**Kick-off: powered walking exoskeleton for the lower body**

Rehabilitation clinics want a frame that lets people with a complete spinal cord injury stand up, walk on level ground and sit down again. It powers hips and knees, and the wearer balances on two forearm crutches. Clinics use it in training and then hand it to wearers for home use. We expect 100 a year.

What it has to do:

- Fit wearers from 160 to 190 cm and up to 100 kg, resettable between patients in the clinic.
- Lift them from a chair within 4 s. Gait laboratories give up to 125 N m at each hip and knee, and 900 N forward at each shin.
- Walk at 0.4 m/s. Hips need 90° forward and 20° back; knees go from straight to 95°.
- Run three hours on a charge. If the main supply fails, the wearer must still reach a seat. If all power fails, the wearer must sink slowly, neither drop nor be locked upright.
- Weigh no more than 30 kg without crutches, and pass a 750 mm doorway with its cables on.
- Work with the wearer's own trainers, which are 70 to 75 mm wide inside at the heel.
- Be put on while sitting, and let the wearer choose sitting, standing or walking.
- Survive light rain.

These wearers do not feel pressure on their legs, so nothing hard may bear on the skin.

Clinics keep spare joint drives and want to stock as few kinds as possible. A spare must fit without matching work.

This is a premium product: safety and reliability come before price, but at this volume I don't want money sunk in equipment we can't recover. Processes and suppliers are open.

---

**Four equal joints, thin enough for a doorway**

The chair sets the drive: 125 N m at hips and knees alike. Walking sets the speed. At 0.4 m/s and 0.4 m a step, the knee bends some 58° and straightens again within a second; as a half sine that peaks at 182°/s. The demands are so alike that one drive unit can serve all four joints, which also answers the clinics' wish for few kinds of spare.

A 24 V, 150 W DC motor gives 0.18 N m continuously and 0.9 N m briefly, and is rated at 7,000 rpm. Through 228:1 at an assumed 65% efficiency that is 0.9 × 228 × 0.65 = 133 N m at peak, 27 N m lasting, and 184°/s, just above the 182. That 1% rests on an assumed gait and is gone once the battery falls below 24 V: the gait must be measured, and may need a faster motor.

The obvious place for the motor is on the joint axis, pointing outward. With encoder and gearhead it is 160.5 mm long. The hip unit starts 198 mm from the middle, so with a 16 mm plate the bare motors already span 2 × (198 + 16 + 160.5) = 749 mm, before bearings or covers. I lay the motor along the link instead, and the housing is 72 mm thick.

That needs a right-angle stage. A 50:1 worm behind a 4:1 planetary stage would do it, but it would not run backwards, and a power failure would lock the wearer upright. I use a 53:1 planetary head, a 14:28 straight bevel pair and a 20:43 spur pair; 21:42 would give 124 N m, 1 too few. The last 4.3:1 also spares the gearhead: 125 N m through its 12 mm shaft would be 368 MPa even without a keyway, against 86 MPa for the 29 N m that it carries.

The output hub runs in two thin angular-contact bearings, 50 × 65 × 7, either side of the spur wheel. Back to back, their load lines meet the axis 69 mm apart. For a stumble I take 380 N sideways at the sole of a 1 m leg, so 380 N m at the hip, with 1.3 kN: 380/0.069 + 650 = 6.2 kN on one bearing, of about 7.3 kN static.

Chassis, gear case and motor mount are milled from 6061; at 400 units a year castings would still need the same bores machined. Both chassis bearing seats are cut in one set-up. Gears are case-hardened 16MnCr5, and the hub is 42CrMo4. Hub and links are doweled, with the dowel holes held to a position tolerance of 0.016 mm from face and pilot, meant to let any unit fit any link. But m6 pins can be 0.012 mm thicker than the links' H7 holes even before that error, so those holes need a looser fit. A hardened 8 mm pin in an arc groove ends each joint's travel.

**One frame for 160 to 190 cm**

By usual body proportions, hip to knee is 392 to 466 mm and knee to sole 456 to 542 mm. Pin holes 8.5 mm wide need about 20 mm of pitch to leave sound webs, which puts the knee up to 10 mm off its axis. So each leg has two slotted 7075 bars, 36 × 12 mm, sliding in grooves of the drive chassis. They give 360 to 485 and 435 to 560 mm. Two M8 at 20 N m clamp with about 26 kN; at 0.15 friction the groove floor alone holds 3.9 kN, against 1.3 kN of wearer and frame. At the slot, 125 N m gives 49 MPa.

At the shortest thigh the folded shank housing would meet a square thigh tail, so that tail rises 22° to the rear and clears by 6 mm.

The pelvis frame is open in front, for someone sliding in from a wheelchair. It is one band of 10 mm 6061, laser-cut and bent. With one hip driving forward and the other back, its 70 mm high back sees 125 N m of torsion: 58 MPa in the full section. At 6 mm it would be 156 MPa, past the 139 MPa shear yield. Milled 7075 brackets join it to the hips.

The shin support is a 5 mm tempered steel arm that pulls out forward to let the leg in. 900 N at 68.5 mm on a 36 × 5 section is 411 MPa. Even if the whole moment reached its index notches, where 26 mm is left, it would be 570 MPa, against a yield of 900.

**A foot inside the wearer's shoe**

Powered ankles would add two gearmotors of 1.27 kg each, at the worst place for swinging a leg. A spring lifts the toes instead: compressed 10 mm at about 21.6 N/mm on an 18 mm lever, it gives 3.9 N m, adjustable upward. An M12 stop screw in front lets the standing wearer lean on the ankle.

A plate under the shoe would need its own tread and straps. I put it inside, in place of the insole. A 5 mm 42CrMo4 stirrup goes down beside the foot and turns under it as a tongue, covered by a PA12 footbed. I estimate 470 MPa with 1,000 N on the ball, so 611 with the 1.3 kN of wearer and frame. The yield is 1,250, but repeated load allows only 650: this needs a closer calculation and a fatigue test.

**Power, covers and cables**

The main battery holds 25.9 V × 10.4 Ah = 269 Wh, which allows 90 W on average over three hours. A 2 Ah reserve holds 52 Wh, about half an hour at that rate. I estimate 1,530 W for a rise in 3 s, or 72 A from a battery at 24.5 V, which sags to 21.3 V under that load; below 24.5 V the controller refuses to start one. So late in the charge nobody can rise; what that takes from the three hours must be worked out. Without supply or enable, each drive board shorts its motor, which then damps the joint.

Batteries, power board and computer ride in a pack on a 6 mm back plate. Covers and pack tray are sintered PA12, since four different leg covers at 100 each would not repay moulds; the pack shell is thermoformed ABS. Gearmotors, bearings, batteries, buckles, glands and crutches are bought. One 9 mm jacketed cable runs from the pack to each thigh and another past each knee, sealed in glands. Three keys on the wrist choose the mode by radio, and four lights show it.

Drive units are built first, then the legs, then the pelvis; pack, cables, covers and straps follow. A gearmotor lifts out with its mount and pinion while the gear case stays on.

**What holds and what does not**

*Met on paper:*
- Leg lengths for 160 to 190 cm, reset with two screws a slide.
- Hip travel 104° forward and 34° back, for 90° and 20°; knee from straight to 110°, for 95°.
- Width about 655 mm over the knee cables, the frame's widest point.
- 900 N at the shin.
- One kind of spare drive serves every joint, once it wears that joint's cover.
- The reserve has the energy to reach a seat.
- The wearer can choose the mode.

*Missed:*
- Mass: I estimate about 33 kg without crutches, 3 kg over. The 125 N m at every joint calls for four full-size drives.
- Strength in a sideways stumble: on paper neither chassis nor band bears its 380 N m alone.
- Cables: at full flexion the knee cable bends to a radius of about 33 mm and the hip cable to 55, where 68 is usual, and a break in mid-step can make the wearer fall.
- Fit up to 100 kg: the band comes in one width, 316 mm between the hip pads, which some heavy wearers will exceed.
- Shoes: the footbed is under 70 mm wide along the heel, as 72 would be too tight for the narrowest trainers. But stirrup and cup wall take 7 mm of that and leave the heel some 62, and trainers are still worn without insole and half a size up. The footbed is about 260 mm long, too long for small feet; they need a shorter version.
- Skin: the foot rests on bare PA12 beside a bare steel stirrup, and the calf buckle has no pad behind it.
- Spares without matching work: a new drive's dowels may be too tight for the link's holes.

*To be tested:* joint torque (133 N m against 125 at the assumed efficiency, which must not fall below 61%), a 100 kg wearer's weight on one foot, the 4 s rise, 0.4 m/s walking, three hours' running, the switch to the reserve in mid-step, the rate of sinking without power, rain, putting it on while seated, and skin pressure. Most screws facing the wearer lie flush or under pads. The button heads of each shank's clamp screws would stand 4.4 mm proud, so a 12 mm pad covers them and peels off for resetting. Price is not costed, though no large injection moulds are needed.

Some weak spots remain. There is no holding brake. At the shortest thigh the calf strap and thigh pad touch near 110°. The sideways stumble worries me most: 380 N m would put 209 MPa of shear into the band's 60 mm sides if they took it alone, and the hip bracket is only 6.5 mm thick under its stop groove. I can't count on uprights, belts and leg straps to share that load, and a load test has to prove the frame before anyone walks.

Still to be done; the model that follows has none of it, and its release waits for all of it:

1. Strengthen the band, the hip bracket and the drive chassis until they bear the stumble's 380 N m on their own. Under the gearhead the chassis is only a 6 mm floor, 3.5 in the bar's groove, between low ribs: 160 mm below the hip, 380 N × 0.84 m = 319 N m on a section modulus of some 670 mm³ is 476 MPa, against a yield of 240.
2. Lengthen both cable loops until neither bends below 68 mm; their path has to be worked out over the joints' whole travel.
3. Offer a wider band, with cuffs to suit; it and the longer loops together must add less than 750 − 655 = 95 mm.
4. Add the shorter footbed for small feet, and settle whether the stirrup's tongue must be shorter too. The stirrup still takes 5 mm beside the heel, so fittings must show whether trainers of the wearer's own size leave it room without pressing.
5. Lighten the drives, and ask the buyer about whatever remains over 30 kg.
6. Line footbed and stirrup within the shoe's room, pad the calf buckles, and loosen the links' dowel holes.

design.py (build123d, millimetres) builds the pieces and their assembly, and ends with product, the parts list, where each made piece names the folder of its shop programs. Its other words: bodies: what moves as one, the first standing still; joins: how the copies of a body hold; joints: a tree, each at 0 in the pose drawn; stops: copies that meet at the end of a range; couples: gears, screws, belts and cables; followers: pushed along until they touch; springs: their two ends; order: each copy with the way it comes from, and how far; show: about six seconds of the product at work; beside: lies by the product; carries: the load of its use; yearly: how many are made in a year; spec: the ratings, loads, sizes and flows of such a product; drives: what moves each axis; tools: tool points with their payload; balances: it walks, flies, swims or balances; harnesses: wires and cables with their ends, holds and runs, cut to length; tolerances: datums, sizes and fits that matter, by piece. Part 1 of 4:

FILE: design.py
"""Powered hip and knee walking exoskeleton.

One drive unit serves both hips and both knees. Its own frame: origin on the joint axis in the chassis' inner face,
X fore and aft, Y up the link, Z outward. A side is 1 for the wearer's left and -1 for the right; a unit's rear is side * X.
Every screw, nut and plug that goes into metal is set with medium-strength thread locker. Stresses are given at 125 N m in the joint; the drives' peak of 133 adds up to 7%.
"""
import functools
from math import acos, atan, atan2, copysign, cos, degrees, hypot, pi, radians, sin, tan

from build123d import *


SUB = Mode.SUBTRACT
LEFT, RIGHT = SIDES = (1, -1)


def pairs(*points):
    return [(s * x, y) for x, y in points for s in SIDES]


def ring(d, count, first=0):
    return [(d / 2 * cos(a), d / 2 * sin(a)) for a in (radians(first + 360 * k / count) for k in range(count))]


# Skeleton
ANKLE_Z, SHANK, THIGH = 80, 420, 390
KNEE_Z = ANKLE_Z + SHANK
HIP_Z = KNEE_Z + THIGH
THIGH_X, SHANK_X = 198, 183
HIP_RANGE, KNEE_RANGE, ANKLE_RANGE = (-34, 104), (-2, 110), (-5, 20)
OVERRUN = 2  # from the controller's limit to the hard stop; the knee has none in extension
HIP_STOPS, KNEE_STOPS = (HIP_RANGE[0] - OVERRUN, HIP_RANGE[1] + OVERRUN), (KNEE_RANGE[0], KNEE_RANGE[1] + OVERRUN)
HIP_TO_KNEE, KNEE_TO_SOLE = (360, 485), (435, 560)

# Housing
HEAD_R, UNIT_L, TAIL_HALF, TAIL_R = 53, 305, 42, 20
TAIL_SWEEP = 22  # a thigh's tail rises to the rear: at the shortest thigh the shank passes it by 6 mm, up to the knee's stop
SKIRT_Y, CHASSIS_TAIL = -254, [(0, -293, 20), (40, -277, 17)]  # one chassis fits swept and square tails, as the covers wrap its end
PLATE_T, EAVES_Z, CROWN_Z, WALL = 16, 45, 72, 2.5
CROWN_IN, CROWN_TAIL_IN = 28, 34
REBATE_W, REBATE_Z, POCKET_Z = 1.5, 14, 6
SCALLOP = [(10, -18), (60, 22), (60, -128), (10, -88)]
KEYPAD_Y, KEYPAD = -62, (16, 48)
HIP_GLAND, KNEE_GLAND, TAIL_GLAND = (33.5, 43, 60.5), (38, -12, 76), (48, -240, 60)
LEG_GLAND, SENSOR_GLAND, GLAND_PITCH = 16, 12, 1.5  # sintered at the core size and then tapped

# Gearing: 53 x 2 x 2.15 = 228 to 1
HEAD_RATIO, PRESSURE_ANGLE, BACKLASH = 53, 20, 0.16
SPUR_M, PINION_TEETH, WHEEL_TEETH = 2, 20, 43
BEVEL_M, BEVEL_PINION_TEETH, BEVEL_WHEEL_TEETH, BEVEL_FACE, BEVEL_SHIFT = 2.5, 14, 28, 10, 0.25
CROSS_Y = -SPUR_M * (PINION_TEETH + WHEEL_TEETH) / 2
MOTOR_Z, SPUR_Z, SPUR_W = 41, 31, 14
BEVEL_Z, BEVEL_SEAT, BEVEL_HUB, BEVEL_WEB = (18, 30.5), 24, 38, -17
HUB_KEY, CROSS_KEY, MOTOR_KEY = (12, 8, 28, 5), (8, 7, 18, 4), (4, 4, 20, 2.5)  # DIN 6885: width, height, length, depth in the shaft
HUB_KEY_Z, CROSS_KEY_Z, MOTOR_KEY_Z = 34.5, 21, 21  # the flanks of the hub keys bear 90 MPa and those of the cross keys 100, beside their press fits
PINION_BACK, PINION_JOURNAL, NOTCH, QUENCH_R = 58, 19.99, (13, 11), 0.5
WHEEL_HOLE, WHEEL_HOLES = 10, [(x, y) for x, y in ring(60, 8) if abs(y) > HUB_KEY[0]]

# Gearmotor: 52 mm planetary head with a 32 pilot and four M5 on 40, on a 40 mm DC motor
GEARHEAD, MOTOR, ENCODER = (52, 78.5), (40, 71), (32, 11)
PILOT_D, MOTOR_SHAFT, GEARHEAD_SCREWS = 32, 12, ring(40, 4, 45)
SHAFT_COLLAR, SHAFT_END, SHAFT_TAP = (15, 9), 33.6, 10  # its end has a DIN 332-D centre hole, M4
MOUNT_Y, MOUNT_T, MOUNT_HALF, MOUNT_BOSS, MOUNT_HOOD, GEARHEAD_SCREW_Z = -118, 14, 40, 24, 42, 16
NEEDLE_BEARING, NEEDLE_BORE = (20, 26, 10), 25.98  # two HK2010 in an N6 bore take the pinion's 2.3 kN off the gearhead: 5.1 kN at most, of 8.2
THRUST_WASHER, PINION_WASHER = (20.2, 36, 1.5), (4.3, 15, 1)
PINION_FLOAT = 0.6  # to the shaft's collar and to its end washer, so that the pinion never pulls or pushes on the gearhead's bearings
MOUNT_SCREWS, MOUNT_DOWELS = pairs((26, MOUNT_Y)), pairs((35, MOUNT_Y))

# Bearings, hub and gear case
# The joint's two bearings stand back to back, so their 25 degree load lines meet the axis 69 apart: a stumble's 380 N m and 1.3 kN put 6.2 kN on one, of about 7.3 static
JOINT_BEARING, CROSS_BEARING = (50, 65, 7), (15, 35, 11)  # 71810 AC and 6202
HUB_D, RING_SHOULDER, JOINT_BOSS = 40, 54, 72
JOINT_BORE, CROSS_BORE = 64.98, 35.02  # N7, and H7 so that the plugs can slide the cross shaft into mesh
DOWEL_SEAT, HUB_DOWEL_SEAT, STOP_SEAT = 3.98, 5.98, 7.98  # reamed tight for m6 pins
HUB_HOLLOW, MAGNET_SEAT, MAGNET_HOLDER_L = (33, 17.5), (30, 55), 6
INNER_Z, CEILING_Z, CASE_Z, OUTER_Z, HUB_END, HOOD_Z = 7, 47, 50, 56, 62, 67
CROSS_Z = (PLATE_T - CROSS_BEARING[2], CEILING_Z + CROSS_BEARING[2])  # the ends of the cross shaft, flush with its bearings
FLANGE_D, FLANGE_Z, HUB_PILOT, HUB_BORE, SPACER_D, NUT_THREAD = 72, (-1, 6), 40, 26, 44, 38
HUB_SCREWS, HUB_DOWELS = ring(60, 6, 30), ring(60, 2)
PLUG_THREAD, PLUG_PITCH, PLUG_DEPTH, CROSS_BOSS_Z = 36, 1.5, 5, 63  # the thread's crests are bored with the seat, so the bearing slides in over them; 60% of the flank is left
PLUG_RELIEF, PLUG_L = (36.4, 8), 4.8  # a bottoming tap's lead runs out in the relief, two pitches wide, so a plug turns freely to 3 mm past its bearing's place
STOP_Y, STOP_D, STOP_DEPTH, STOP_Z = 44.5, 8, 5.5, (-6, 12)
CASE_R, CASE_TAIL_HALF, WHEEL_ROOM, BEVEL_ROOM = 49, 38, 45.5, 37.5
CASE_END, TUNNEL_END, TUNNEL_HALF, RIM_HALF, BOSS_PLAY = MOUNT_Y + MOUNT_T / 2 + 0.1, CROSS_Y - 23.5, 22.5, 25.5, 0.15
HOOD_GASKET_T, HOOD_GAP = 1.5, 1.25  # free and squeezed
SIDE_SEAL_D, SIDE_SEAL_GROOVE, SIDE_SEAL_Z = 2.5, (3.2, 2), (MOUNT_T + MOUNT_BOSS) / 2  # the groove's width, and its depth under the slot's wall: 20% squeeze, 77% fill
CASE_SCREWS, CASE_DOWELS = pairs((37, -37), (30.5, -101)), [(42, -28), (-35, -92)]
COVER_SCREWS = pairs((44, -104), (27, -276))  # clear of straps and knee supports
SENSOR_SCREWS, SENSOR_Z = pairs((9, -35)), 64
DRIVE_BOARD, DRIVE_BOARD_NOTCH = [(37, -34, 8), (41, 86, 5)], (9, 33)  # its two ears lie beside the gearhead
DRIVE_BOARD_Y, DRIVE_BOARD_SCREWS, BRIDGE_Y = -236, pairs((34, 44), (31, -28)), -11
SUPPLY_SOCKET, SOCKET_PEG, SOCKET_PEG_D = (32.8, 68), (5.3, -4.8), 1.8  # Molex Mega-Fit 2x2; its peg, from its middle
BOARD_T, THERMAL_PAD, BOARD_GAP, BOARD_BOSS = 1.6, (36, 42, 1.5), 1.25, 6  # the drive board stands off the chassis on four bosses, where it has no copper

# Length slides
BAR_W, BAR_T, GROOVE_DEPTH = 36, 12, 2.5
BAR_Z = GROOVE_DEPTH - BAR_T
CLAMP_Y, CLAMP_PITCH, CLAMP_D, CLAMP_T = -240, 40, 8, 3
CLAMP_PAD_T, CLAMP_POCKET = 12, (15, 5)  # the pockets take the screws' heads, 14 wide and 4.4 high
DISC_R, DISC_Z, TICK_X, TICK_DEPTH = 52, (-13, -1), (8, 14), 0.2

# Ankle, about its pivot
CLEVIS_W, CLEVIS_T, CLEVIS_TOP, CLEVIS_NOSE, CLEVIS_KEY, FORK_Y = 56, 22, 82, 17, 2, 16
ANKLE_SCREWS, PIN_D, BUSH, FORK_WASHER = [(0, 45), (0, 70)], 14, (16, 7), (16.2, 30, 1.5)  # 1000 N on the ball: 90 MPa on the bush, and its 58 N m of roll 25 MPa on the washers
PIN_HEAD, PIN_WASHER, PIN_TAP = (18, 1.5), (6.4, 18, 1.6), (6, 12)
PIN_END = CLEVIS_T / 2 - PIN_HEAD[1]
SPRING_X, SPRING, SPRING_FREE, SPRING_COILS, PLUNGER_L = 18, (12, 2.3, 46), 56, 14, 12
ADJUSTER_L, ADJUSTER_THREAD = 10, 16  # sets the toe lift from 4 to 6.3 N m
STIRRUP_T, STIRRUP_R, STIRRUP_HRC, HEEL_X, HEEL_Y = 5, 10, 44, 27, 13.7
EYE_T, GROUND_Y = 4.8, -17  # the stirrup's head is ground on both faces, down to there
FORK_PLAY = 0.25  # fork, eye and washers scatter by 0.2 in all
FORK_W = EYE_T + 2 * FORK_WASHER[2] + FORK_PLAY
LEAN_STOP, LEAN_STOP_X, LEAN_STOP_Y, LEAN_LOCK_L, LEAN_THREAD = (12, 20), 19, FORK_Y - 0.5, 12, (6, 48)  # drawn fully out; 6.8 mm in, it holds the shank upright, and a second screw jams it
LEAN_CORE = 10.2  # the tap drill
TOE_X, TOE_R = 17, 25  # the toe rolls on the stop's flat end, on a line at every setting: 120 N m give 7 kN along the screw and 1470 MPa, where 2100 would dent
JOGGLE_Y, JOGGLE, UPSTAND_X = -22, 40, 17  # the stirrup steps in over the shoe's collar; the clevis stands 42 from the heel's middle, clear of the ankle bone
UPSTAND, NECK_Y, NECK_R = (-74, 24), -6, 30  # its front and rear edges, and where the front one leaves the head; the shoe hides it
TONGUE = [(34, 46), (74, 46), (84, -45), (88, -80), (78, -130), (46, -130)]  # from heel to ball
TONGUE_TAPER, TONGUE_SLOPE = -84, 3  # from there on it thins to 2.6
SOLE_X, SOLE_W, SOLE_SKIN, SOLE_CUP = UPSTAND_X - STIRRUP_T / 2, 68, 2, 24  # the width at the heel includes the stirrup; a trainer has 70 to 75
SOLE_T, SOLE_SCREW, SOLE_SCREWS = STIRRUP_T + SOLE_SKIN, 3, [(72, -30), (54, 36)]
ANKLE_X = SHANK_X + BAR_Z + CLEVIS_KEY - CLEVIS_T / 2

# Straps
WEB_T, PAD_T, STRAP_W, BELT_W, SHOULDER_W, KEEPER_T = 2, 8, 38, 50, 25, 4
BUCKLE_L, BUCKLE_BAR, BUCKLE_BAR_D, BUCKLE_SPLIT = 64, 21, 4, -11
LAYER, FOLD_ANGLE, SEWN, BELT_TAIL = 2.2, 25, 25, 150  # webbing that has gone round a bar slopes back and lies on itself
HOLDER_L, HOLDER_H, HOLDER_W, HOLDER_PITCH, UPPER_SLANT = 68, 21, 24, 52, 12
UPPER_Y, LOWER_Y, SUPPORT_Y = -130, CLAMP_Y, -85
UPPER_CUFF, LOWER_CUFF = (168, 81, 50, 52, 100), (146, 70, 38, 42, 82)  # width, half depth, outer, front and rear radius
ARM_T, ARM_HALF, ARM_FRONT, SHIN_X, SHELL_T = 5, 18, -66, 71, 4
SHELL_SCREWS, TAB_SCREW_X, TAB_WASHER = (-17, 17), 113, (4.3, 12, 1)
SUPPORT_W, SUPPORT_H, SUPPORT_FLOOR, SUPPORT_MOUTH, SUPPORT_SCREW_Z, ARM_PLAY = 56, 25.5, 16, 22, -7, 0.25  # the arm's T-slot
ARM_NOTCHES, ARM_TRAVEL, INDEX_PIN, INDEX_THREAD, INDEX_LIFT = (0, 10, 20), 70, 5, (8, 9.5), 5

# Pelvis, heights from the hip axis
BAND_X, BAND_T, BAND_W, BAND_UP, BAND_DROP, BAND_EAR, BACK_Y = 166, 10, 60, 145, 50, -62, 125
BAND_BACK_W, BAND_R = 70, 50
BAND_SLOPE_R, BAND_SLOPE_LEAD = 25, 8  # the corners of its sloping edges, and how far they stand off the bends
UPRIGHT_Y, UPRIGHT_W, UPRIGHT_TOP, BRACKET_TOP = 10, 50, 328, 228
BAND_SCREWS = [(UPRIGHT_Y + y, BAND_UP + up) for y, up in pairs((13, -16), (13, 16))]
UPRIGHT_SCREWS = [(UPRIGHT_Y + y, up) for y, up in pairs((13, 188), (13, 214))]
BAND_DOWELS = [(UPRIGHT_Y, BAND_UP + s * 21) for s in SIDES]  # they take the hip's torque, at 105 MPa in shear
UPRIGHT_DOWELS = [(UPRIGHT_Y + s * 17, 201) for s in SIDES]
LOWER_BELT_UP, UPPER_BELT_UP, BELT_FRONT, BELT_PITCH, EAR_SCREW_Y, BELT_BUCKLE_X = 156, 296, -123, 28, -45, 72
SHOULDER_X, SHOULDER_UP, SHOULDER_T, SHOULDER_R, BACK_PAD_T = 122, 640, 5, 200, 15
ANCHOR_UP, ANCHOR_PITCH, ANCHOR_ROWS = 306, 40, 5
CHEST_UP, CHEST_SLOPE, SHOULDER_BUCKLE = 330, 12, 165
HIP_PAD = (BAND_UP - BAND_W / 2 - 3, UPRIGHT_TOP + 6)
TILT_BOX, TILT_Y, TILT_SCREWS = (52, 76, 22), -4, [(UPRIGHT_Y, BAND_UP - 30), (UPRIGHT_Y, BAND_UP + 30)]
TILT_BOARD, TILT_BOARD_X, TILT_BOARD_SCREWS = (22, 46), 11, [(0, -18), (0, 18)]

# Pack: X across, Y up from the hip axis, Z rearward from the back plate
BACK_PLATE, BACK_PLATE_T = [(76, 60, 12), (124, 96, 20), (124, 270, 20), (147, 292, 12), (147, 320, 14)], 6
PAD_RIBS, PAD_RIB_Y, BACK_WINDOW = (-55, 0, 55), (185, 275), (128, 100, 12)  # the ribs that carry the back pad stand through the plate
PACK_PLAN = [(147, -30), (147, 19.5), (100, 78, 5), (96, 95), (85, 100)]  # the back stands a step proud of the chamfered flanks
PACK_FRONT = [(80, -32), (140, 125), (140, 285)]
PACK_WALL, PACK_R, PACK_DRAFT, PACK_SEAM, PACK_PANEL, PACK_PANEL_Y = 2.5, 7, 3, 24, (100, 76), 195
PACK_SCREW_Y, PACK_SCREW_Z = (106, 270), 54
PACK_GASKET_T, PACK_GAP, PACK_LIP = 3, 2.2, (5.7, 7.3)  # the seam's foam, free and squeezed; the faces of the lip behind it, from the outside
TRAY_SCREWS, PACK_SPACER = pairs(*[(110, y) for y in PACK_SCREW_Y]), (6.4, 12, 5)  # spacers keep the tray's floor out of the bolts' clamp
PACK_BOLTS = [(x, BAND_UP - BAND_DROP + y) for x, y in pairs((40, -15), (40, 15))]
NUT_PLATE, NUT_PLATE_Z = (104, 48, 6, (0, BAND_UP - BAND_DROP)), PACK_SPACER[2]  # the bolts end inside it, away from the reserve battery
LEG_GLAND_Y, TILT_GLAND_Y, GLAND_Z = 160, 228, 12
SOUND_SLOTS = range(-8, 9, 4)  # in the floor, out of the rain: they drain it, and let the buzzer be heard and the batteries breathe
SWITCH_X, JACK_X, USB_X, USB_PORT, TETHER_X, TETHER_D, PORT_PLUG_T = -45, 92, 50, (13, 8), 72, 3, 3
MAIN_BATTERY, MAIN_AT, RESERVE_BATTERY, RESERVE_AT, BATTERY_POST_X = (134, 76, 70), (21, 3), (134, 32, 42), (88, 17), 74
BATTERY_BAR_T, BATTERY_PAD_T, BATTERY_GAP = 2, 3, 2  # the foam, free and squeezed
POWER_BOARD, POWER_BOARD_AT, POWER_BOARD_SCREWS = (160, 84), (0, 164), pairs((75, -37), (75, 37)) + [(0, -37), (0, 37)]
CHARGE_FUSE, LEG_SOCKET = (56, 19), (68, -7)  # a peg of each stands in the board
COMPUTER, COMPUTER_AT, COMPUTER_SCREWS, POST_Z = (90, 66), (35, 246), pairs((40, -28), (40, 28)), 9

# Crutches and wrist selector
CRUTCH_L, CRUTCH_KINK, CRUTCH_TURN, CRUTCH_SOLE = 965, 13, 48, 36
CRUTCH_TIPS, CRUTCH_GRIPS, CRUTCH_ASIDE = [(170, -755), (-420, -525)], [(225, -320, 875), (-300, -220, 885)], [210, 130]
SELECTOR, SELECTOR_SEAM = (50, 58, 19), 8
SELECTOR_KEYS, SELECTOR_LIGHTS, SELECTOR_SCREWS = [(-12, -7), (0, -13), (12, -7)], [(x, 6) for x in (-12, -4, 4, 12)], pairs((14, 16))
SIDE_KEY, MAIN_KEY, SELECTOR_CREASE, SELECTOR_BAND = 8, 13, 10, (0.6, 3)


# Shared features

def slab(sketch, z0, z1, mode=Mode.ADD, plane=Plane.XY):
    """Extrudes a sketch between two heights over a plane."""
    extrude(plane.offset(z0) * sketch, amount=z1 - z0, dir=plane.z_dir, mode=mode)


def turned(profile, at=((0, 0),), mode=Mode.ADD, plane=Plane.XY):
    """Revolves a profile of (diameter, z) about the plane's normal, at each place."""
    points = [(0, 0, profile[0][1]), *((d / 2, 0, z) for d, z in profile if d), (0, 0, profile[-1][1])]
    solid = Solid.revolve(Face(Wire.make_polygon(points)), 360, Axis.Z)
    add([solid.moved(plane.location * Pos(*p)) for p in at], mode=mode)


def bore(profile, at=((0, 0),), plane=Plane.XY):
    turned(profile, at, SUB, plane)


def holes(at, d, z0, z1, plane=Plane.XY):
    bore([(d, z0), (d, z1)], at, plane)


def pin_profile(d, z0, z1, lead=0.4):
    return [(d - 2 * lead, z0), (d, z0 + lead), (d, z1 - lead), (d - 2 * lead, z1)]


def bore_profile(d, z0, z1, lead=0.4):
    return pin_profile(d, z0, z1, lead)[1:3] if not lead else [(d + 2 * lead, z0), (d, z0 + lead), (d, z1 - lead), (d + 2 * lead, z1)]


def outline(*corners):
    """A polygon of (x, y) or (x, y, corner radius)."""
    if sum(a[0] * b[1] - b[0] * a[1] for a, b in zip(corners, corners[1:] + corners[:1])) < 0:
        corners = corners[::-1]
    with BuildSketch() as s:
        Polygon(*[c[:2] for c in corners], align=None)
        for x, y, r in (c for c in corners if len(c) > 2 and c[2]):
            fillet(s.vertices().sort_by_distance((x, y, 0))[0], r)
    return s.sketch


def symmetric(*corners):
    return outline(*corners, *[(-c[0], *c[1:]) for c in corners[::-1] if c[0]])


def box(x0, x1, y0, y1, r=0):
    return outline((x0, y0, r), (x1, y0, r), (x1, y1, r), (x0, y1, r))


def panel(w, h, r=0, at=(0, 0)):
    return box(at[0] - w / 2, at[0] + w / 2, at[1] - h / 2, at[1] + h / 2, r)


def pierced(sketch, *patterns):
    """The sketch less round holes, each pattern a (diameter, places)."""
    with BuildSketch() as s:
        add(sketch)
        for d, at in patterns:
            with Locations(*at):
                Circle(d / 2, mode=SUB)
    return s.sketch


def slot(a, b, w):
    with BuildSketch() as s:
        SlotCenterPoint(((a[0] + b[0]) / 2, (a[1] + b[1]) / 2), b, w)
    return s.sketch


def teardrop(r, half, length, corner, sweep=0):
    """A round head about the origin whose tangents run down to a tail; a swept tail rises from one corner toward +X."""
    lean, rise = acos(r / hypot(half, length)) - atan2(length, half), tan(radians(sweep))
    x, y = r * cos(lean), r * sin(lean)
    lifts = [rise * (TAIL_HALF - TAIL_R + s * half) for s in SIDES]
    rear, front = [(s * (half + (x - half) * lift / (y + length)), lift - length) for s, lift in zip(SIDES, lifts)]
    with BuildSketch() as s:
        with BuildLine():
            ThreePointArc((x, y), (0, r), (-x, y))
            Polyline((-x, y), front, rear, (x, y))
        make_face()
        fillet(s.vertices().sort_by(Axis.Y)[:2], corner)
    return s.sketch


def flat(blank, t):
    with BuildPart() as p:
        slab(blank, 0, t)
    return p.part


def handed(part, side):
    return part if side == LEFT else mirror(part, Plane.YZ)


class Strip:
    """Sheet, webbing or padding that stands on edge along a centre line of (x, y) ends and (x, y, radius) corners.
    first, last: bends that carry the two ends on, each (radius, degrees to the left, flat after it).
    flats: (start, direction, from, to); bends: (centre, radius, angle, from, to), from and to measured along the blank."""

    def __init__(self, t, *path, k=0.5, first=(), last=()):
        self.t, self.k, self.first, self.bends = t, k, len(first), []
        points = [Vector(*p[:2]) for p in path]
        legs = [b - a for a, b in zip(points, points[1:])]
        turns = [(p[2], degrees(atan2(a.cross(b).Z, a.dot(b)))) for p, a, b in zip(path[1:], legs, legs[1:])]
        backs = [0, *(r * tan(radians(abs(angle) / 2)) for r, angle in turns), 0]
        runs = [leg.length - a - b for leg, a, b in zip(legs, backs, backs[1:])]
        at, way = points[0], -legs[0].normalized()
        for r, angle, run in first:
            _, at, way = self.swing(at, way, r, angle)
            at, turns, runs = at + way * run, [(r, -angle), *turns], [run, *runs]
        way, self.length = -way, runs[0]
        self.flats = [(at, way, 0, self.length)]
        for r, angle, run in [(*turn, run) for turn, run in zip(turns, runs[1:])] + list(last):
            centre, at, way = self.swing(at + way * (self.length - self.flats[-1][2]), way, r, angle)
            end = self.length + radians(abs(angle)) * (r + (k - 0.5) * t)
            self.bends.append((centre, r, angle, self.length, end))
            self.length = end + run
            self.flats.append((at, way, end, self.length))

    @staticmethod
    def swing(at, way, r, angle):
        """The centre of a bend, and the place and direction after it."""
        centre = at + Vector(-way.Y, way.X) * copysign(r, angle)
        return centre, centre + (at - centre).rotate(Axis.Z, angle), way.rotate(Axis.Z, angle)

    def along(self, index, x, y):
        """Where a point of that leg of the centre line lies on the blank."""
        start, way, begins, _ = self.flats[self.first + index]
        return begins + (Vector(x, y) - start).dot(way)

    def band(self, w, r=0):
        return box(0, self.length, -w / 2, w / 2, r)

    def flared(self, blank, k, count=5):
        """A bend across which the blank's edges run aslant."""
        (start, way, begins, _), (centre, _, angle, a, b) = self.flats[k], self.bends[k]
        plane, sections = Plane(start + way * (a - begins), (0, 0, 1), way), []
        for part in (n / (count - 1) for n in range(count)):
            span = (blank.face() & Edge.make_line(*[(a + part * (b - a), y) for y in (-500, 500)])).bounding_box()
            sections.append((plane * box(span.min.Y, span.max.Y, -self.t / 2, self.t / 2)).wire().rotate(Axis(centre, (0, 0, 1)), part * angle))
        return Solid.make_loft(sections)

    def formed(self, blank, flared=()):
        planes = [Plane(start - way * a, way, (way.Y, -way.X, 0)) for start, way, a, _ in self.flats]
        faces = [blank & box(a, b, -500, 500) for *_, a, b in self.flats]
        spans = [(blank & box(a, b, -500, 500)).bounding_box() for *_, a, b in self.bends]
        lofts = {k: self.flared(blank, k) for k in flared}
        with BuildPart() as p:
            for plane, face in zip(planes, faces):
                slab(face, -self.t / 2, self.t / 2, plane=plane)
            for k, (plane, span, (centre, _, angle, a, _)) in enumerate(zip(planes, spans, self.bends)):
                if k in lofts:
                    add(lofts[k])
                    continue
                corners = [(a, span.min.Y, -self.t / 2), (a, span.max.Y, -self.t / 2), (a, span.max.Y, self.t / 2), (a, span.min.Y, self.t / 2)]
                revolve(plane * Face(Wire.make_polygon(corners)), Axis(centre, (0, 0, angle)), abs(angle))
        return p.part


# Gear teeth

def half_tooth(teeth, m, r, shift=0):
    """Half the angle of an involute tooth at radius r."""
    pressure = radians(PRESSURE_ANGLE)
    there = acos(min(m * teeth / 2 * cos(pressure) / r, 1))
    return (pi / 2 + 2 * shift * tan(pressure) - BACKLASH / 2 / m) / teeth + tan(pressure) - pressure - tan(there) + there


def gap_flank(teeth, m, root, tip, shift=0, count=6):
    """One flank of the gap that lies on +X, from root to tip."""
    radii = [root + (tip - root) * k / (count - 1) for k in range(count)]
    return [(r * cos(a), r * sin(a)) for r in radii for a in [pi / teeth - half_tooth(teeth, m, r, shift)]]


def gap_sketch(flank):
    other = [(x, -y) for x, y in flank]
    with BuildSketch() as s:
        with BuildLine():
            Spline(*other)
            Line(other[-1], flank[-1])
            Spline(*flank[::-1])
            Line(flank[0], other[0])
        make_face()
    return s.sketch


def spur_teeth(teeth, z0, z1, turn=0):
    r = SPUR_M * teeth / 2
    gap = gap_sketch(gap_flank(teeth, SPUR_M, r - 1.25 * SPUR_M, r + 1.1 * SPUR_M, count=8))
    slab(Sketch([gap.face().rotate(Axis.Z, turn + 360 * (k + 0.5) / teeth) for k in range(teeth)]), z0, z1, SUB)


class Bevel:
    """A straight bevel gear with its apex at the origin and its teeth toward -Z."""

    def __init__(self, teeth, mate, shift):
        self.teeth, self.shift, self.angle = teeth, shift, atan(teeth / mate)
        self.cone = BEVEL_M * hypot(teeth, mate) / 2
        self.toe = 1 - BEVEL_FACE / self.cone
        self.back_r = self.cone * tan(self.angle)
        self.tip, self.root = BEVEL_M * (0.9 + shift), -BEVEL_M * (1.15 - shift)
        self.heel_plane = Plane((0, 0, -self.cone / cos(self.angle)), (cos(self.angle), 0, sin(self.angle)), (-sin(self.angle), 0, cos(self.angle)))

    def corner(self, height, part=1):
        """(diameter, z) at a height over the pitch cone, at the heel or that part of the way from the apex."""
        p = self.heel_plane.from_local_coords((self.back_r + height, 0, 0)) * part
        return round(2 * p.X, 2), round(p.Z, 2)

    def flank(self, count=6):
        return gap_flank(self.teeth / cos(self.angle), BEVEL_M, self.back_r + self.root, self.back_r + self.tip + 0.4, self.shift, count)

    def cut_teeth(self):
        heel = (self.heel_plane * gap_sketch(self.flank())).wire()
        ends = [heel.transform_geometry(Matrix([[f, 0, 0, 0], [0, f, 0, 0], [0, 0, f, 0]])) for f in (1.08, self.toe - 0.05)]
        gap = Solid.make_loft(ends, True)
        for k in range(self.teeth):
            add(gap.rotate(Axis.Z, 360 * k / self.teeth), mode=SUB)


BEVEL_PINION = Bevel(BEVEL_PINION_TEETH, BEVEL_WHEEL_TEETH, BEVEL_SHIFT)
BEVEL_WHEEL = Bevel(BEVEL_WHEEL_TEETH, BEVEL_PINION_TEETH, -BEVEL_SHIFT)


def keyway_top(d, key):
    return d / 2 + key[1] - key[3] + 0.3


def keyways(d, key, z0, z1, sides=SIDES):
    for s in sides:
        slab(box(0, s * keyway_top(d, key), -key[0] / 2, key[0] / 2, QUENCH_R), z0, z1, SUB)


def key_sketch(key, z=0):
    half = (key[2] - key[0]) / 2
    return slot((0, z - half), (0, z + half), key[0])


def keyseats(d, key, z, sides=SIDES):
    for s in sides:
        pocket = Solid.extrude((Plane.YZ.offset(s * (d / 2 - key[3])) * key_sketch(key, z)).face(), (s * (key[3] + 1), 0, 0))
        add(pocket.fillet(min(QUENCH_R, key[0] / 12), pocket.edges().filter_by(Plane.YZ)), mode=SUB)


# Drive unit

def housing_outline(inset=0, sweep=0):
    return teardrop(HEAD_R - inset, TAIL_HALF - inset, UNIT_L - inset, TAIL_R - inset, sweep)


def chassis_tail(gap=0):
    """Trims the housing's outline to the end of the chassis, or to that far outside it."""
    half = TAIL_HALF - 1.2 + gap
    return symmetric(*[(x and x + gap, y - gap, r + gap) for x, y, r in CHASSIS_TAIL], (half, SKIRT_Y - gap, 6), (half + 20, SKIRT_Y + 20 - gap), (half + 20, HEAD_R + 1))


@functools.cache
def housing_skin(wall, sweep):
    """Upright walls under a crown of quarter ellipses; with a wall, what lies that far inside."""
    rows = [(1 - cos(radians(a)), sin(radians(a)) / sin(radians(84))) for a in (0, 14, 28, 42, 56, 70, 84)]
    sections = [Pos(0, 0, EAVES_Z + (CROWN_Z - EAVES_Z - wall) * rise)
                * teardrop(HEAD_R - wall - (CROWN_IN - wall) * draw, TAIL_HALF - wall - (CROWN_IN - wall) * draw,
                           UNIT_L - wall - (CROWN_TAIL_IN - wall) * draw, TAIL_R - wall - (TAIL_R / 2 - wall) * draw, sweep) for draw, rise in rows]
    with BuildPart() as p:
        loft(sections)
        slab(housing_outline(wall, sweep), REBATE_Z + 0.3 - wall, EAVES_Z)
    return p.part


def gland_seats(side, thigh):
    """The faces that the cable glands stand on."""
    if thigh:
        return [Plane((side * HIP_GLAND[0], *HIP_GLAND[1:]), (1, 0, 0), (0, 1, 0)), Plane((side * TAIL_GLAND[0], *TAIL_GLAND[1:]), z_dir=(side * 0.8, -1, 0.2))]
    return [Plane((side * KNEE_GLAND[0], *KNEE_GLAND[1:]), z_dir=(side * 0.4, 0.3, 1))]


@functools.cache
def cover(thigh):
    sweep, boss = TAIL_SWEEP * thigh, LEG_GLAND + 7
    scallop = flat(outline(*[(*c, 6) for c in SCALLOP]), CROWN_Z).moved(Pos(0, 0, EAVES_Z - 12)) - housing_skin(0.8, sweep)
    skirt = (housing_outline(0, sweep) & box(-HEAD_R, HEAD_R, -UNIT_L - 1, SKIRT_Y)) - chassis_tail(0.5)
    webs = [housing_outline(1, sweep) & slot((x, y), (1.6 * x, y - 20), 6) for x, y in COVER_SCREWS[2:]]
    with BuildPart() as p:
        add(housing_skin(0, sweep))
        add(scallop, mode=SUB)
        for seat in gland_seats(LEFT, thigh):
            turned([(boss - 5, -38), (boss, -28), (boss, 0)], plane=seat)
        add(housing_skin(WALL, sweep), mode=SUB)
        slab(housing_outline(REBATE_W - 0.3) & box(-HEAD_R, HEAD_R, SKIRT_Y, HEAD_R), 0, PLATE_T, SUB)
        slab(skirt, 0, PLATE_T)
        slab(box(-BAR_W / 2 - 0.5, BAR_W / 2 + 0.5, -UNIT_L - 1, SKIRT_Y), 0, GROOVE_DEPTH + 0.5, SUB)
        turned([(9, PLATE_T), (9, PLATE_T + 11)], COVER_SCREWS)
        for web in webs:
            slab(web, PLATE_T, PLATE_T + 11)
        holes(COVER_SCREWS, 4, PLATE_T, PLATE_T + 8)
        for seat in gland_seats(LEFT, thigh):
            turned([(boss - 4, -9), (boss - 1, -7.5), (boss - 1, -0.5)], plane=seat)
            holes([(0, 0)], LEG_GLAND - GLAND_PITCH, -28, 0, seat)
            holes([(0, 0)], boss - 0.4, 0, 8, seat)
        slab(teardrop(CASE_R + 1, CASE_TAIL_HALF, -MOUNT_Y, 3), PLATE_T, CASE_Z + 0.6, SUB)
        slab(panel(KEYPAD[0] + 0.6, KEYPAD[1] + 0.6, 4, (0, KEYPAD_Y)), CROWN_Z - 0.6, CROWN_Z + 1, SUB)
        slab(panel(6, 12, 1, (0, KEYPAD_Y)), CROWN_Z - 4, CROWN_Z, SUB)
    return p.part


def make_left_thigh_cover():
    return cover(True)


def make_right_thigh_cover():
    return handed(cover(True), RIGHT)


def make_left_shank_cover():
    return cover(False)


def make_right_shank_cover():
    return handed(cover(False), RIGHT)


CLAMP_SCREWS = [(0, CLAMP_Y + s * CLAMP_PITCH / 2) for s in SIDES]
HOLDER_SCREWS = pairs((HOLDER_PITCH / 2, UPPER_Y), (HOLDER_PITCH / 2, LOWER_Y))
BOARD_BOSSES = [(x, DRIVE_BOARD_Y + y) for x, y in DRIVE_BOARD_SCREWS]


def plug_hole(mouth, way):
    """The thread for a bearing plug and the relief under it, from a face at that height."""
    d, depth = PLUG_RELIEF
    return [(size, mouth + way * z) for size, z in ((PLUG_THREAD, 0), (PLUG_THREAD, PLUG_DEPTH), (d, PLUG_DEPTH), (d, depth))]


def make_chassis():
    seat, cross = JOINT_BORE, CROSS_BORE
    shoulder = INNER_Z + JOINT_BEARING[2]
    (x0, tail, r), (x1, ears, _) = [(x, DRIVE_BOARD_Y + y, r) for x, y, r in DRIVE_BOARD]
    with BuildPart() as p:
        slab(housing_outline() & chassis_tail(), 0, REBATE_Z)
        slab(housing_outline(REBATE_W) & chassis_tail(), REBATE_Z, PLATE_T)
        slab(symmetric((x0 + 1, tail - 1, r + 1), (x1 + 1, ears + 8, 6), (33, MOUNT_Y - MOUNT_T / 2 + 1, 5.5)), REBATE_Z - BOARD_GAP, PLATE_T, SUB)
        turned([(BOARD_BOSS, REBATE_Z - BOARD_GAP), (BOARD_BOSS, REBATE_Z)], BOARD_BOSSES)
        slab(symmetric((29, -208, 5.5), (29, -187, 2), (40.5, -187, 5.5), (40.5, -138, 8)), POCKET_Z, REBATE_Z, SUB)
        for s in SIDES:
            slab(box(s * 19, s * 37, -259, -197, 5.5), POCKET_Z, REBATE_Z, SUB)
            slab(box(s * 21, s * 35, CROSS_Y - 11, CROSS_Y + 17, 6), POCKET_Z, PLATE_T, SUB)
        slab(box(-BAR_W / 2 - 0.05, BAR_W / 2 + 0.05, -UNIT_L - 10, CROSS_Y - 19, 5.5), 0, GROOVE_DEPTH, SUB)
        bore([(FLANGE_D + 2, 0), (FLANGE_D + 2, INNER_Z), (seat + 1, INNER_Z), (seat, INNER_Z + 0.5), (seat, shoulder), (seat - 4, shoulder), (seat - 4, PLATE_T)])
        bore([*plug_hole(0, 1), (cross, PLUG_RELIEF[1]), (cross, PLATE_T - 0.5), (cross + 1, PLATE_T)], [(0, CROSS_Y)])
        bore([(STOP_SEAT, 0), (STOP_SEAT, STOP_Z[1]), (STOP_D - 0.2, STOP_Z[1]), (STOP_D - 0.2, STOP_Z[1] + 1.5)], [(0, STOP_Y)])
        holes(CASE_DOWELS + MOUNT_DOWELS, DOWEL_SEAT, 0, PLATE_T)
        holes(CASE_SCREWS + HOLDER_SCREWS, 5, 0, PLATE_T)
        bore([(5, 0), (5, 11), (4.2, 11), (4.2, 13.5)], pairs((HOLDER_PITCH / 2, SUPPORT_Y)))  # blind, under the grease room
        holes(CLAMP_SCREWS, CLAMP_D, 0, PLATE_T)
        holes(BOARD_BOSSES, 3, 0, PLATE_T)
        bore([(10, 0), (10, 5.5), (5.5, 5.5), (5.5, PLATE_T)], MOUNT_SCREWS)
        bore([(6.5, 0), (6.5, 5), (3.4, 5), (3.4, PLATE_T)], COVER_SCREWS)
    return p.part


def tunnel(half=TUNNEL_HALF):
    """The slot in the gear case's tail, which the motor mount closes."""
    return box(-half, half, CASE_END - 10, TUNNEL_END, 6.5)


def make_gear_case():
    """Holds the grease. Its foot, the motor mount's foot and the gearhead's face are set on anaerobic flange sealant."""
    seat, cross = JOINT_BORE, CROSS_BORE
    shoulder, mouth = OUTER_Z - JOINT_BEARING[2], CROSS_BOSS_Z - PLUG_RELIEF[1]
    with BuildSketch() as room:
        Circle(WHEEL_ROOM)
        with Locations((0, CROSS_Y)):
            Circle(BEVEL_ROOM)
    with BuildSketch() as deck:
        Circle(JOINT_BOSS / 2)
        add(teardrop(30, RIM_HALF, -CASE_END, 1))
        fillet(deck.vertices().filter_by_position(Axis.Y, -JOINT_BOSS / 2, -1), 10)
    with BuildPart() as p:
        slab(teardrop(CASE_R, CASE_TAIL_HALF, -CASE_END, 2), PLATE_T, CASE_Z)
        slab(deck.sketch, CASE_Z, OUTER_Z)
        slab(symmetric((RIM_HALF, CASE_END, 1), (RIM_HALF, CROSS_Y - 10, 30), (16.5, CROSS_Y + 20.5, 12)), OUTER_Z, CROSS_BOSS_Z)
        turned([(BOARD_BOSS, OUTER_Z), (BOARD_BOSS, SENSOR_Z)], SENSOR_SCREWS)
        slab(room.sketch, PLATE_T, CEILING_Z, SUB)
        slab(tunnel(), PLATE_T, CROSS_BOSS_Z, SUB)
        bore([(seat - 4, CEILING_Z), (seat - 4, shoulder), (seat, shoulder), (seat, OUTER_Z - 0.5), (seat + 1, OUTER_Z)])
        bore([(cross, CEILING_Z), (cross, mouth), *plug_hole(CROSS_BOSS_Z, -1)[::-1]], [(0, CROSS_Y)])
        bore([(5.5, PLATE_T), (5.5, CASE_Z - 5), (9, CASE_Z - 5), (9, CASE_Z)], CASE_SCREWS)
        bore([(4, PLATE_T), (4, PLATE_T + 8), (3.8, PLATE_T + 8), (3.8, PLATE_T + 9)], CASE_DOWELS)
        bore([(2.5, SENSOR_Z - 9), (2.5, SENSOR_Z - 7.5), (3, SENSOR_Z - 7.5), (3, SENSOR_Z)], SENSOR_SCREWS)
    return p.part


MOUNT_FOOT, HOOD_UNDER = MOTOR_Z - PLATE_T, MOTOR_Z - CROSS_BOSS_Z - HOOD_GAP
SIDE_SEAL_X, SIDE_SEAL_ENDS = TUNNEL_HALF - SIDE_SEAL_GROOVE[1], [(y, SIDE_SEAL_Z) for y in (HOOD_UNDER + SIDE_SEAL_GROOVE[0] / 2 + 0.1, MOUNT_FOOT + 3)]


def make_motor_mount():
    """About the gearhead's face, Z along its shaft and -Y outward. Its boss and hood close a slot in the gear case, so that the gearmotor lifts out with its pinion.
    A cord in each flank of the boss seals on the slot's wall, from the chassis up to the gasket that the hood presses on the slot's rim."""
    top, half = MOTOR_Z - HOOD_Z, TUNNEL_HALF - BOSS_PLAY
    under = Plane((0, MOUNT_FOOT, MOUNT_T / 2), (1, 0, 0), (0, -1, 0))
    with BuildPart() as p:
        slab(symmetric((MOUNT_HALF, MOUNT_FOOT), (MOUNT_HALF, 6, 3), (RIM_HALF, HOOD_UNDER), (RIM_HALF - 1.5, top)), 0, MOUNT_T)
        slab(box(-half, half, HOOD_UNDER, MOUNT_FOOT), MOUNT_T, MOUNT_BOSS)
        slab(symmetric((RIM_HALF, HOOD_UNDER), (RIM_HALF - 1.5, top)), MOUNT_T, MOUNT_HOOD)
        for s in SIDES:
            slab(slot(*SIDE_SEAL_ENDS, SIDE_SEAL_GROOVE[0]), s * SIDE_SEAL_X, s * half, SUB, Plane.YZ)
        bore([(PILOT_D + 1, 0), (PILOT_D, 0.5), (PILOT_D, 3.5), (NEEDLE_BORE + 1, 3.5), (NEEDLE_BORE, 4), (NEEDLE_BORE, MOUNT_BOSS)])
        bore([(5.5, 0), (5.5, GEARHEAD_SCREW_Z), (9, GEARHEAD_SCREW_Z), (9, MOUNT_BOSS)], GEARHEAD_SCREWS)
        bore([(5, 0), (5, 11), (4.2, 11), (4.2, 13)], [(x, 0) for x, _ in MOUNT_SCREWS], under)
        bore([(4, 0), (4, 8), (3.8, 8), (3.8, 9)], [(x, 0) for x, _ in MOUNT_DOWELS], under)
    return p.part


def hood_gasket_blank():
    return box(-RIM_HALF, RIM_HALF, CASE_END + 1.5, MOUNT_Y - MOUNT_T / 2 + MOUNT_HOOD, 1) - tunnel(TUNNEL_HALF - BOSS_PLAY)


def make_hood_gasket():
    """Self-adhesive nitrile sheet"""
    return flat(hood_gasket_blank(), HOOD_GASKET_T)


HUB_SEAT, HUB_SLIDE = HUB_D + 0.01, HUB_D - 0.02  # k5 under the wheel, g5 under the locknut's sleeve
RING_SEAT, RING_SLIDE = JOINT_BEARING[0] + 0.01, JOINT_BEARING[0] - 0.02  # k5 on the hub, g5 on the locknut
SPACER_Z = INNER_Z + JOINT_BEARING[2]
SEAT_END = SPUR_Z + SPUR_W - 4  # the wheel slides down to there, by when it has found both keys and is 4.5 deep in the pinion's teeth
HUB_PROFILE = [(HUB_PILOT - 1.04, FLANGE_Z[0] - 3), (HUB_PILOT - 0.04, FLANGE_Z[0] - 2.5), (HUB_PILOT - 0.04, FLANGE_Z[0]), *pin_profile(FLANGE_D, *FLANGE_Z),
               (RING_SHOULDER, FLANGE_Z[1]), (RING_SHOULDER, INNER_Z), (RING_SEAT, INNER_Z), *pin_profile(RING_SEAT, INNER_Z, SPACER_Z, 0.5)[2:],
               (HUB_SEAT, SPACER_Z), (HUB_SEAT, SEAT_END - 1), (HUB_SLIDE, SEAT_END + 0.5), (HUB_SLIDE, OUTER_Z - 2), (HUB_SLIDE - 1, OUTER_Z - 1.5),
               (NUT_THREAD - 1.5, OUTER_Z - 1.5), (NUT_THREAD - 1.5, OUTER_Z + 0.5), (NUT_THREAD, OUTER_Z + 0.5), (NUT_THREAD, HUB_END - 0.6), (NUT_THREAD - 1.2, HUB_END)]
HUB_INSIDE = [*bore_profile(HUB_HOLLOW[0], FLANGE_Z[0] - 3, HUB_END)[:2], HUB_HOLLOW, (HUB_BORE, HUB_HOLLOW[1]),
              (HUB_BORE, MAGNET_SEAT[1]), MAGNET_SEAT, *bore_profile(*MAGNET_SEAT, HUB_END)[2:]]


def make_output_hub():
    with BuildPart() as p:
        turned(HUB_PROFILE)
        bore(HUB_INSIDE)
        holes(HUB_SCREWS, 6, *FLANGE_Z)
        holes(HUB_DOWELS, HUB_DOWEL_SEAT, *FLANGE_Z)
        keyseats(HUB_D, HUB_KEY, HUB_KEY_Z)
    return p.part


WHEEL_PROFILE = pin_profile(SPUR_M * (WHEEL_TEETH + 2), 0, SPUR_W)
WHEEL_INSIDE = bore_profile(HUB_SEAT - 0.02, 0, SPUR_W, 0.5)  # pressed on cold with 4 kN, the hub's pilot standing on the anvil; the keys carry the torque


def make_spur_wheel():
    with BuildPart() as p:
        turned(WHEEL_PROFILE)
        bore(WHEEL_INSIDE)
        holes(WHEEL_HOLES, WHEEL_HOLE, 0, SPUR_W)
        keyways(HUB_D, HUB_KEY, 0, SPUR_W)
        spur_teeth(WHEEL_TEETH, 0, SPUR_W, -90 - 180 / WHEEL_TEETH)  # a gap faces the pinion
    return p.part


def sleeve(outside, inside):
    with BuildPart() as p:
        turned(outside)
        bore(inside)
    return p.part


def spacer_profiles(length):
    return pin_profile(SPACER_D, 0, length, 0.3), bore_profile(HUB_D + 0.1, 0, length, 0.3)


INNER_SPACER_L = SPUR_Z - SPACER_Z


def make_inner_spacer():
    """Notched over the ends of the wheel's keys."""
    with BuildPart() as p:
        add(sleeve(*spacer_profiles(INNER_SPACER_L)))
        slab(panel(SPACER_D + 2, NOTCH[0]), INNER_SPACER_L - NOTCH[1], INNER_SPACER_L, SUB)
    return p.part


NUT_L, NUT_SLEEVE = HUB_END - OUTER_Z, JOINT_BEARING[2]
NUT_PROFILE = [*pin_profile(RING_SLIDE, -NUT_SLEEVE, 0, 0.5)[:2], (RING_SLIDE, 0), *pin_profile(RING_SHOULDER, 0, NUT_L, 0.3)]
NUT_GUIDE = [*bore_profile(HUB_D, -NUT_SLEEVE, 0)[:2], (HUB_D, 0)]
NUT_HOLES, NUT_SCREW, NUT_SCREW_L = ring(46, 4, 45), (0, RING_SHOULDER / 2, 3.25), 8


def make_locknut():
    """Its sleeve is guided on the hub's journal and carries the outer bearing. It is drawn up until the joint drags by 0.3 N m; a brass-tipped screw then locks it."""
    with BuildPart() as p:
        add(sleeve(NUT_PROFILE, NUT_GUIDE + bore_profile(NUT_THREAD, 0, NUT_L, 0)))
        holes(NUT_HOLES, 3, NUT_L - 3, NUT_L)
        holes([(NUT_SCREW[2], 0)], 3, 0, NUT_SCREW[1] + 1, Plane.ZX)
    return p.part


HOLDER_PROFILE = pin_profile(MAGNET_SEAT[0] - 0.08, 0, MAGNET_HOLDER_L, 0.5)
MAGNET_POCKET = [(6.1, MAGNET_HOLDER_L - 3), (6.1, MAGNET_HOLDER_L)]


def make_magnet_holder():
    """Bonded on a shoulder of the hub; its magnet, magnetised across the diameter, lies 1.25 under the angle sensor."""
    return sleeve(HOLDER_PROFILE, MAGNET_POCKET)


CROSS_SEAT = CROSS_BEARING[0] + 0.01  # k5
PINION_Z = (BEVEL_Z[1], SPUR_Z + SPUR_W + 0.5)

SHAFT_PROFILE = [*pin_profile(CROSS_SEAT, *CROSS_Z, 0.5)[:2], (CROSS_SEAT, BEVEL_Z[0]), *pin_profile(BEVEL_SEAT + 0.03, *BEVEL_Z, 0.5)[:2], (BEVEL_SEAT + 0.03, BEVEL_Z[1]),
                 *pin_profile(SPUR_M * (PINION_TEETH + 2), *PINION_Z), (19.5, PINION_Z[1]), (19.5, CEILING_Z), (CROSS_SEAT, CEILING_Z), *pin_profile(CROSS_SEAT, *CROSS_Z, 0.5)[2:]]


def make_cross_shaft():
    with BuildPart() as p:
        turned(SHAFT_PROFILE)
        spur_teeth(PINION_TEETH, *PINION_Z)
        keyseats(BEVEL_SEAT, CROSS_KEY, CROSS_KEY_Z)
    return p.part


THRUST_PROFILE = [(19.5, 0), (19.5, 0.5), (30, 0.5), (30, 2)]
THRUST_INSIDE = bore_profile(CROSS_BEARING[0] + 0.1, 0, 2, 0.5)


def make_thrust_ring():
    return sleeve(THRUST_PROFILE, THRUST_INSIDE)


BEVEL_BACK, BEVEL_FRONT = (z - MOTOR_Z for z in BEVEL_Z)
BEVEL_HEEL, BEVEL_TOE = (BEVEL_WHEEL.corner(BEVEL_WHEEL.tip, part) for part in (1, BEVEL_WHEEL.toe))
BEVEL_WHEEL_PROFILE = [(BEVEL_HEEL[0], BEVEL_BACK), BEVEL_HEEL, BEVEL_TOE, (BEVEL_HUB, BEVEL_TOE[1]), (BEVEL_HUB, BEVEL_FRONT)]
BEVEL_WHEEL_INSIDE = bore_profile(BEVEL_SEAT, BEVEL_BACK, BEVEL_FRONT, 0.5)


def make_bevel_wheel():
    with BuildPart() as p:
        turned(BEVEL_WHEEL_PROFILE)
        bore(BEVEL_WHEEL_INSIDE)
        add(sleeve(*[bore_profile(d, BEVEL_WEB, BEVEL_FRONT, 0) for d in (BEVEL_TOE[0], BEVEL_HUB)]), mode=SUB)
        fillet(p.edges().filter_by_position(Axis.Z, BEVEL_WEB - 0.01, BEVEL_WEB + 0.01).filter_by(GeomType.CIRCLE), QUENCH_R)
        keyways(BEVEL_SEAT, CROSS_KEY, BEVEL_BACK, BEVEL_FRONT)
        BEVEL_WHEEL.cut_teeth()
    return p.part


PINION_HEEL = BEVEL_PINION.corner(BEVEL_PINION.root - 1)
PINION_NOSE = BEVEL_PINION.corner(BEVEL_PINION.tip, BEVEL_PINION.toe + 0.02)
APEX = CROSS_Y - MOUNT_Y + MOUNT_T / 2
PINION_BORE = (SHAFT_COLLAR[1] + PINION_FLOAT - APEX, SHAFT_END - PINION_FLOAT - APEX)
BEVEL_PINION_PROFILE = [*pin_profile(PINION_JOURNAL, -PINION_BACK, 0, 0.5)[:2], (PINION_JOURNAL, PINION_HEEL[1]), PINION_HEEL, BEVEL_PINION.corner(BEVEL_PINION.tip), PINION_NOSE]
BEVEL_PINION_INSIDE = [(15.5, -PINION_BACK), (15.5, PINION_BORE[0]), *bore_profile(MOTOR_SHAFT, *PINION_BORE), (15.5, PINION_BORE[1]), (15.5, PINION_NOSE[1])]


def make_bevel_pinion():
    """Runs in the mount's needle bearings and on its thrust washer; the gearhead's shaft slides in it and brings only torque."""
    with BuildPart() as p:
        turned(BEVEL_PINION_PROFILE)
        fillet(p.edges().filter_by(GeomType.CIRCLE).sort_by_distance((0, 0, PINION_HEEL[1]))[0], QUENCH_R)
        bore(BEVEL_PINION_INSIDE)
        keyways(MOTOR_SHAFT, MOTOR_KEY, -PINION_BACK, PINION_NOSE[1], [1])
        BEVEL_PINION.cut_teeth()
    return p.part


PLUG_PROFILE = pin_profile(PLUG_THREAD, 0, PLUG_L, 0.5)
PLUG_RECESS, PLUG_HOLES = [(26, 0), (26, 1)], ring(18, 2)


def make_bearing_plug():
    """Bears on a cross bearing's outer ring; the two plugs of a unit set the bevel mesh."""
    with BuildPart() as p:
        add(sleeve(PLUG_PROFILE, PLUG_RECESS))
        holes(PLUG_HOLES, 4, PLUG_L - 2.5, PLUG_L)
    return p.part


def drive_board_blank():
    half, floor = DRIVE_BOARD_NOTCH
    return pierced(symmetric(*DRIVE_BOARD, (half, DRIVE_BOARD[1][1], 3), (half, floor, 3)), (3.2, DRIVE_BOARD_SCREWS))


def make_drive_board():
    pegs = [(x + SOCKET_PEG[0], y + SOCKET_PEG[1]) for x, y in pairs(SUPPLY_SOCKET)]
    return flat(pierced(drive_board_blank(), (SOCKET_PEG_D, pegs)), BOARD_T)


def angle_board_blank():
    return pierced(outline((9, 9, 2), (-9, 9, 2), (-15, -26, 2), (-31, -26, 2), (-31, -41, 2), (14, -41, 2), (14, -26, 2)), (3.2, SENSOR_SCREWS))


def make_angle_board():
    return flat(angle_board_blank(), BOARD_T)


# Links

def stop_groove(first, last):
    """The arc that the chassis' stop pin runs in, which it ends at two angles from +X."""
    play = degrees(0.3 / STOP_Y)
    first, last = first + play, last - play
    with BuildSketch() as s:
        SlotArc(Edge.make_circle(STOP_Y, start_angle=0, end_angle=last - first).rotate(Axis.Z, first), STOP_D + 0.6)
    return s.sketch


def hub_face(first, last):
    """Pilot, six M6, two dowels and the stop groove, where a link meets an output hub."""
    back, face = DISC_Z
    bore([(HUB_PILOT, face - 3.5), (HUB_PILOT, face - 0.5), (HUB_PILOT + 1, face)])
    bore([(11, back), (11, back + 6.5), (6.6, back + 6.5), (6.6, face)], HUB_SCREWS)
    holes(HUB_DOWELS, 6, back, face)
    slab(stop_groove(first, last), face - STOP_DEPTH, face, SUB)


def disc_and_arm(arm):
    with BuildSketch() as s:
        Circle(DISC_R)
        add(arm)
        fillet([v for v in s.vertices() if v.Y > 10 and abs(hypot(v.X, v.Y) - DISC_R) < 0.01], 12)
    return s.sketch


def crank(outer_y, inner_y, rise, end):
    """A link from the side: the disc, a 45 degree step of that rise, and the arm."""
    back, face = DISC_Z
    return outline((-DISC_R - 1, back), (inner_y, back), (inner_y + abs(rise), back + rise), (end + 1, back + rise),
                   (end + 1, face + rise), (outer_y + abs(rise), face + rise), (outer_y, face), (-DISC_R - 1, face))


def slide_slot(lengths):
    """Ends of the slot, measured from the bar's joint, that let the clamp screws reach both lengths."""
    return lengths[0] + CLAMP_Y - CLAMP_PITCH / 2 + 0.2, lengths[1] + CLAMP_Y + CLAMP_PITCH / 2 - 0.2


def scale_ticks(lengths):
    """Every 10 mm, read at the upper edge of the clamp plate."""
    return [length + CLAMP_Y + CLAMP_PITCH / 2 + 10 for length in range(lengths[0], lengths[1], 10)]


def slide_features(lengths, z):
    a, b = slide_slot(lengths)
    slab(slot((0, a), (0, b), CLAMP_D + 0.5), z, z + BAR_T, SUB)
    slab(Sketch([slot(*[(x, y) for x in TICK_X], 1).face() for y in scale_ticks(lengths)]), z, z + TICK_DEPTH, SUB)


KNEE_CRANK = (63, 70, THIGH_X - SHANK_X + BAR_Z - DISC_Z[0])


@functools.cache
def make_left_knee_arm():
    top = slide_slot(HIP_TO_KNEE)[1] + 12.7
    with BuildPart() as p:
        slab(disc_and_arm(symmetric((34, 30), (BAR_W / 2, 62, 30), (BAR_W / 2, top, 7))), -30, 30)
        slab(crank(*KNEE_CRANK, top), -60, 60, Mode.INTERSECT, Plane.YZ)
        hub_face(90 + KNEE_STOPS[0], 90 + KNEE_STOPS[1])
        slide_features(HIP_TO_KNEE, DISC_Z[0] + KNEE_CRANK[2])
    return p.part


def make_right_knee_arm():
    return handed(make_left_knee_arm(), RIGHT)


HIP_CRANK = (84, 76, BAND_X + BAND_T - THIGH_X - DISC_Z[0])


@functools.cache
def make_left_hip_bracket():
    front, rear = UPRIGHT_Y - 29, UPRIGHT_Y + 29
    with BuildPart() as p:
        slab(disc_and_arm(outline((-38, 20), (38, 20), (rear, BRACKET_TOP, 16), (front, BRACKET_TOP, 16), (front, 112, 60))), -30, 30)
        slab(crank(*HIP_CRANK, BRACKET_TOP), -60, 60, Mode.INTERSECT, Plane.YZ)
        hub_face(90 - HIP_STOPS[1], 90 - HIP_STOPS[0])
        holes(BAND_SCREWS + UPRIGHT_SCREWS, 6, -30, 0)
        holes(BAND_DOWELS + UPRIGHT_DOWELS, HUB_DOWEL_SEAT, -30, 0)
        holes(TILT_SCREWS, 4, -30, 0)
    return p.part


def make_right_hip_bracket():
    return handed(make_left_hip_bracket(), RIGHT)


KNEE_TO_ANKLE = tuple(length - ANKLE_Z for length in KNEE_TO_SOLE)


def countersunk(d, clearance, z, way, length):
    """A hole for an ISO 10642 screw whose head is flush at z and whose shank points that way."""
    return [(2.24 * d, z), (clearance, z + way * (2.24 * d - clearance) / 2), (clearance, z + way * length)]


def make_shank_strut():
    """About the ankle pivot."""
    with BuildPart() as p:
        slab(box(-BAR_W / 2, BAR_W / 2, 32, slide_slot(KNEE_TO_ANKLE)[1] + 12.7, 7), 0, BAR_T)
        slide_features(KNEE_TO_ANKLE, 0)
        bore([(6.6, 0), (6.6, BAR_T - 6.5), (11, BAR_T - 6.5), (11, BAR_T)], ANKLE_SCREWS)
    return p.part


def clamp_plate_blank():
    """Two M8 at 20 N m press the bar into its groove with 26 kN: it holds three times the weight of wearer and frame."""
    return pierced(panel(30, CLAMP_PITCH + 20, 5), (8.5, [(0, s * CLAMP_PITCH / 2) for s in SIDES]))


def make_clamp_plate():
    return flat(clamp_plate_blank(), CLAMP_T)


def clamp_pad_blank():
    return panel(BAR_W, CLAMP_PITCH + 20, 5)


def make_clamp_pad():
    """Covers the shank's clamp screws. Two bonded layers, the one on the plate punched for the screws' heads."""
    d, depth = CLAMP_POCKET
    with BuildPart() as p:
        slab(clamp_pad_blank(), 0, CLAMP_PAD_T)
        holes([(0, s * CLAMP_PITCH / 2) for s in SIDES], d, 0, depth)
    return p.part
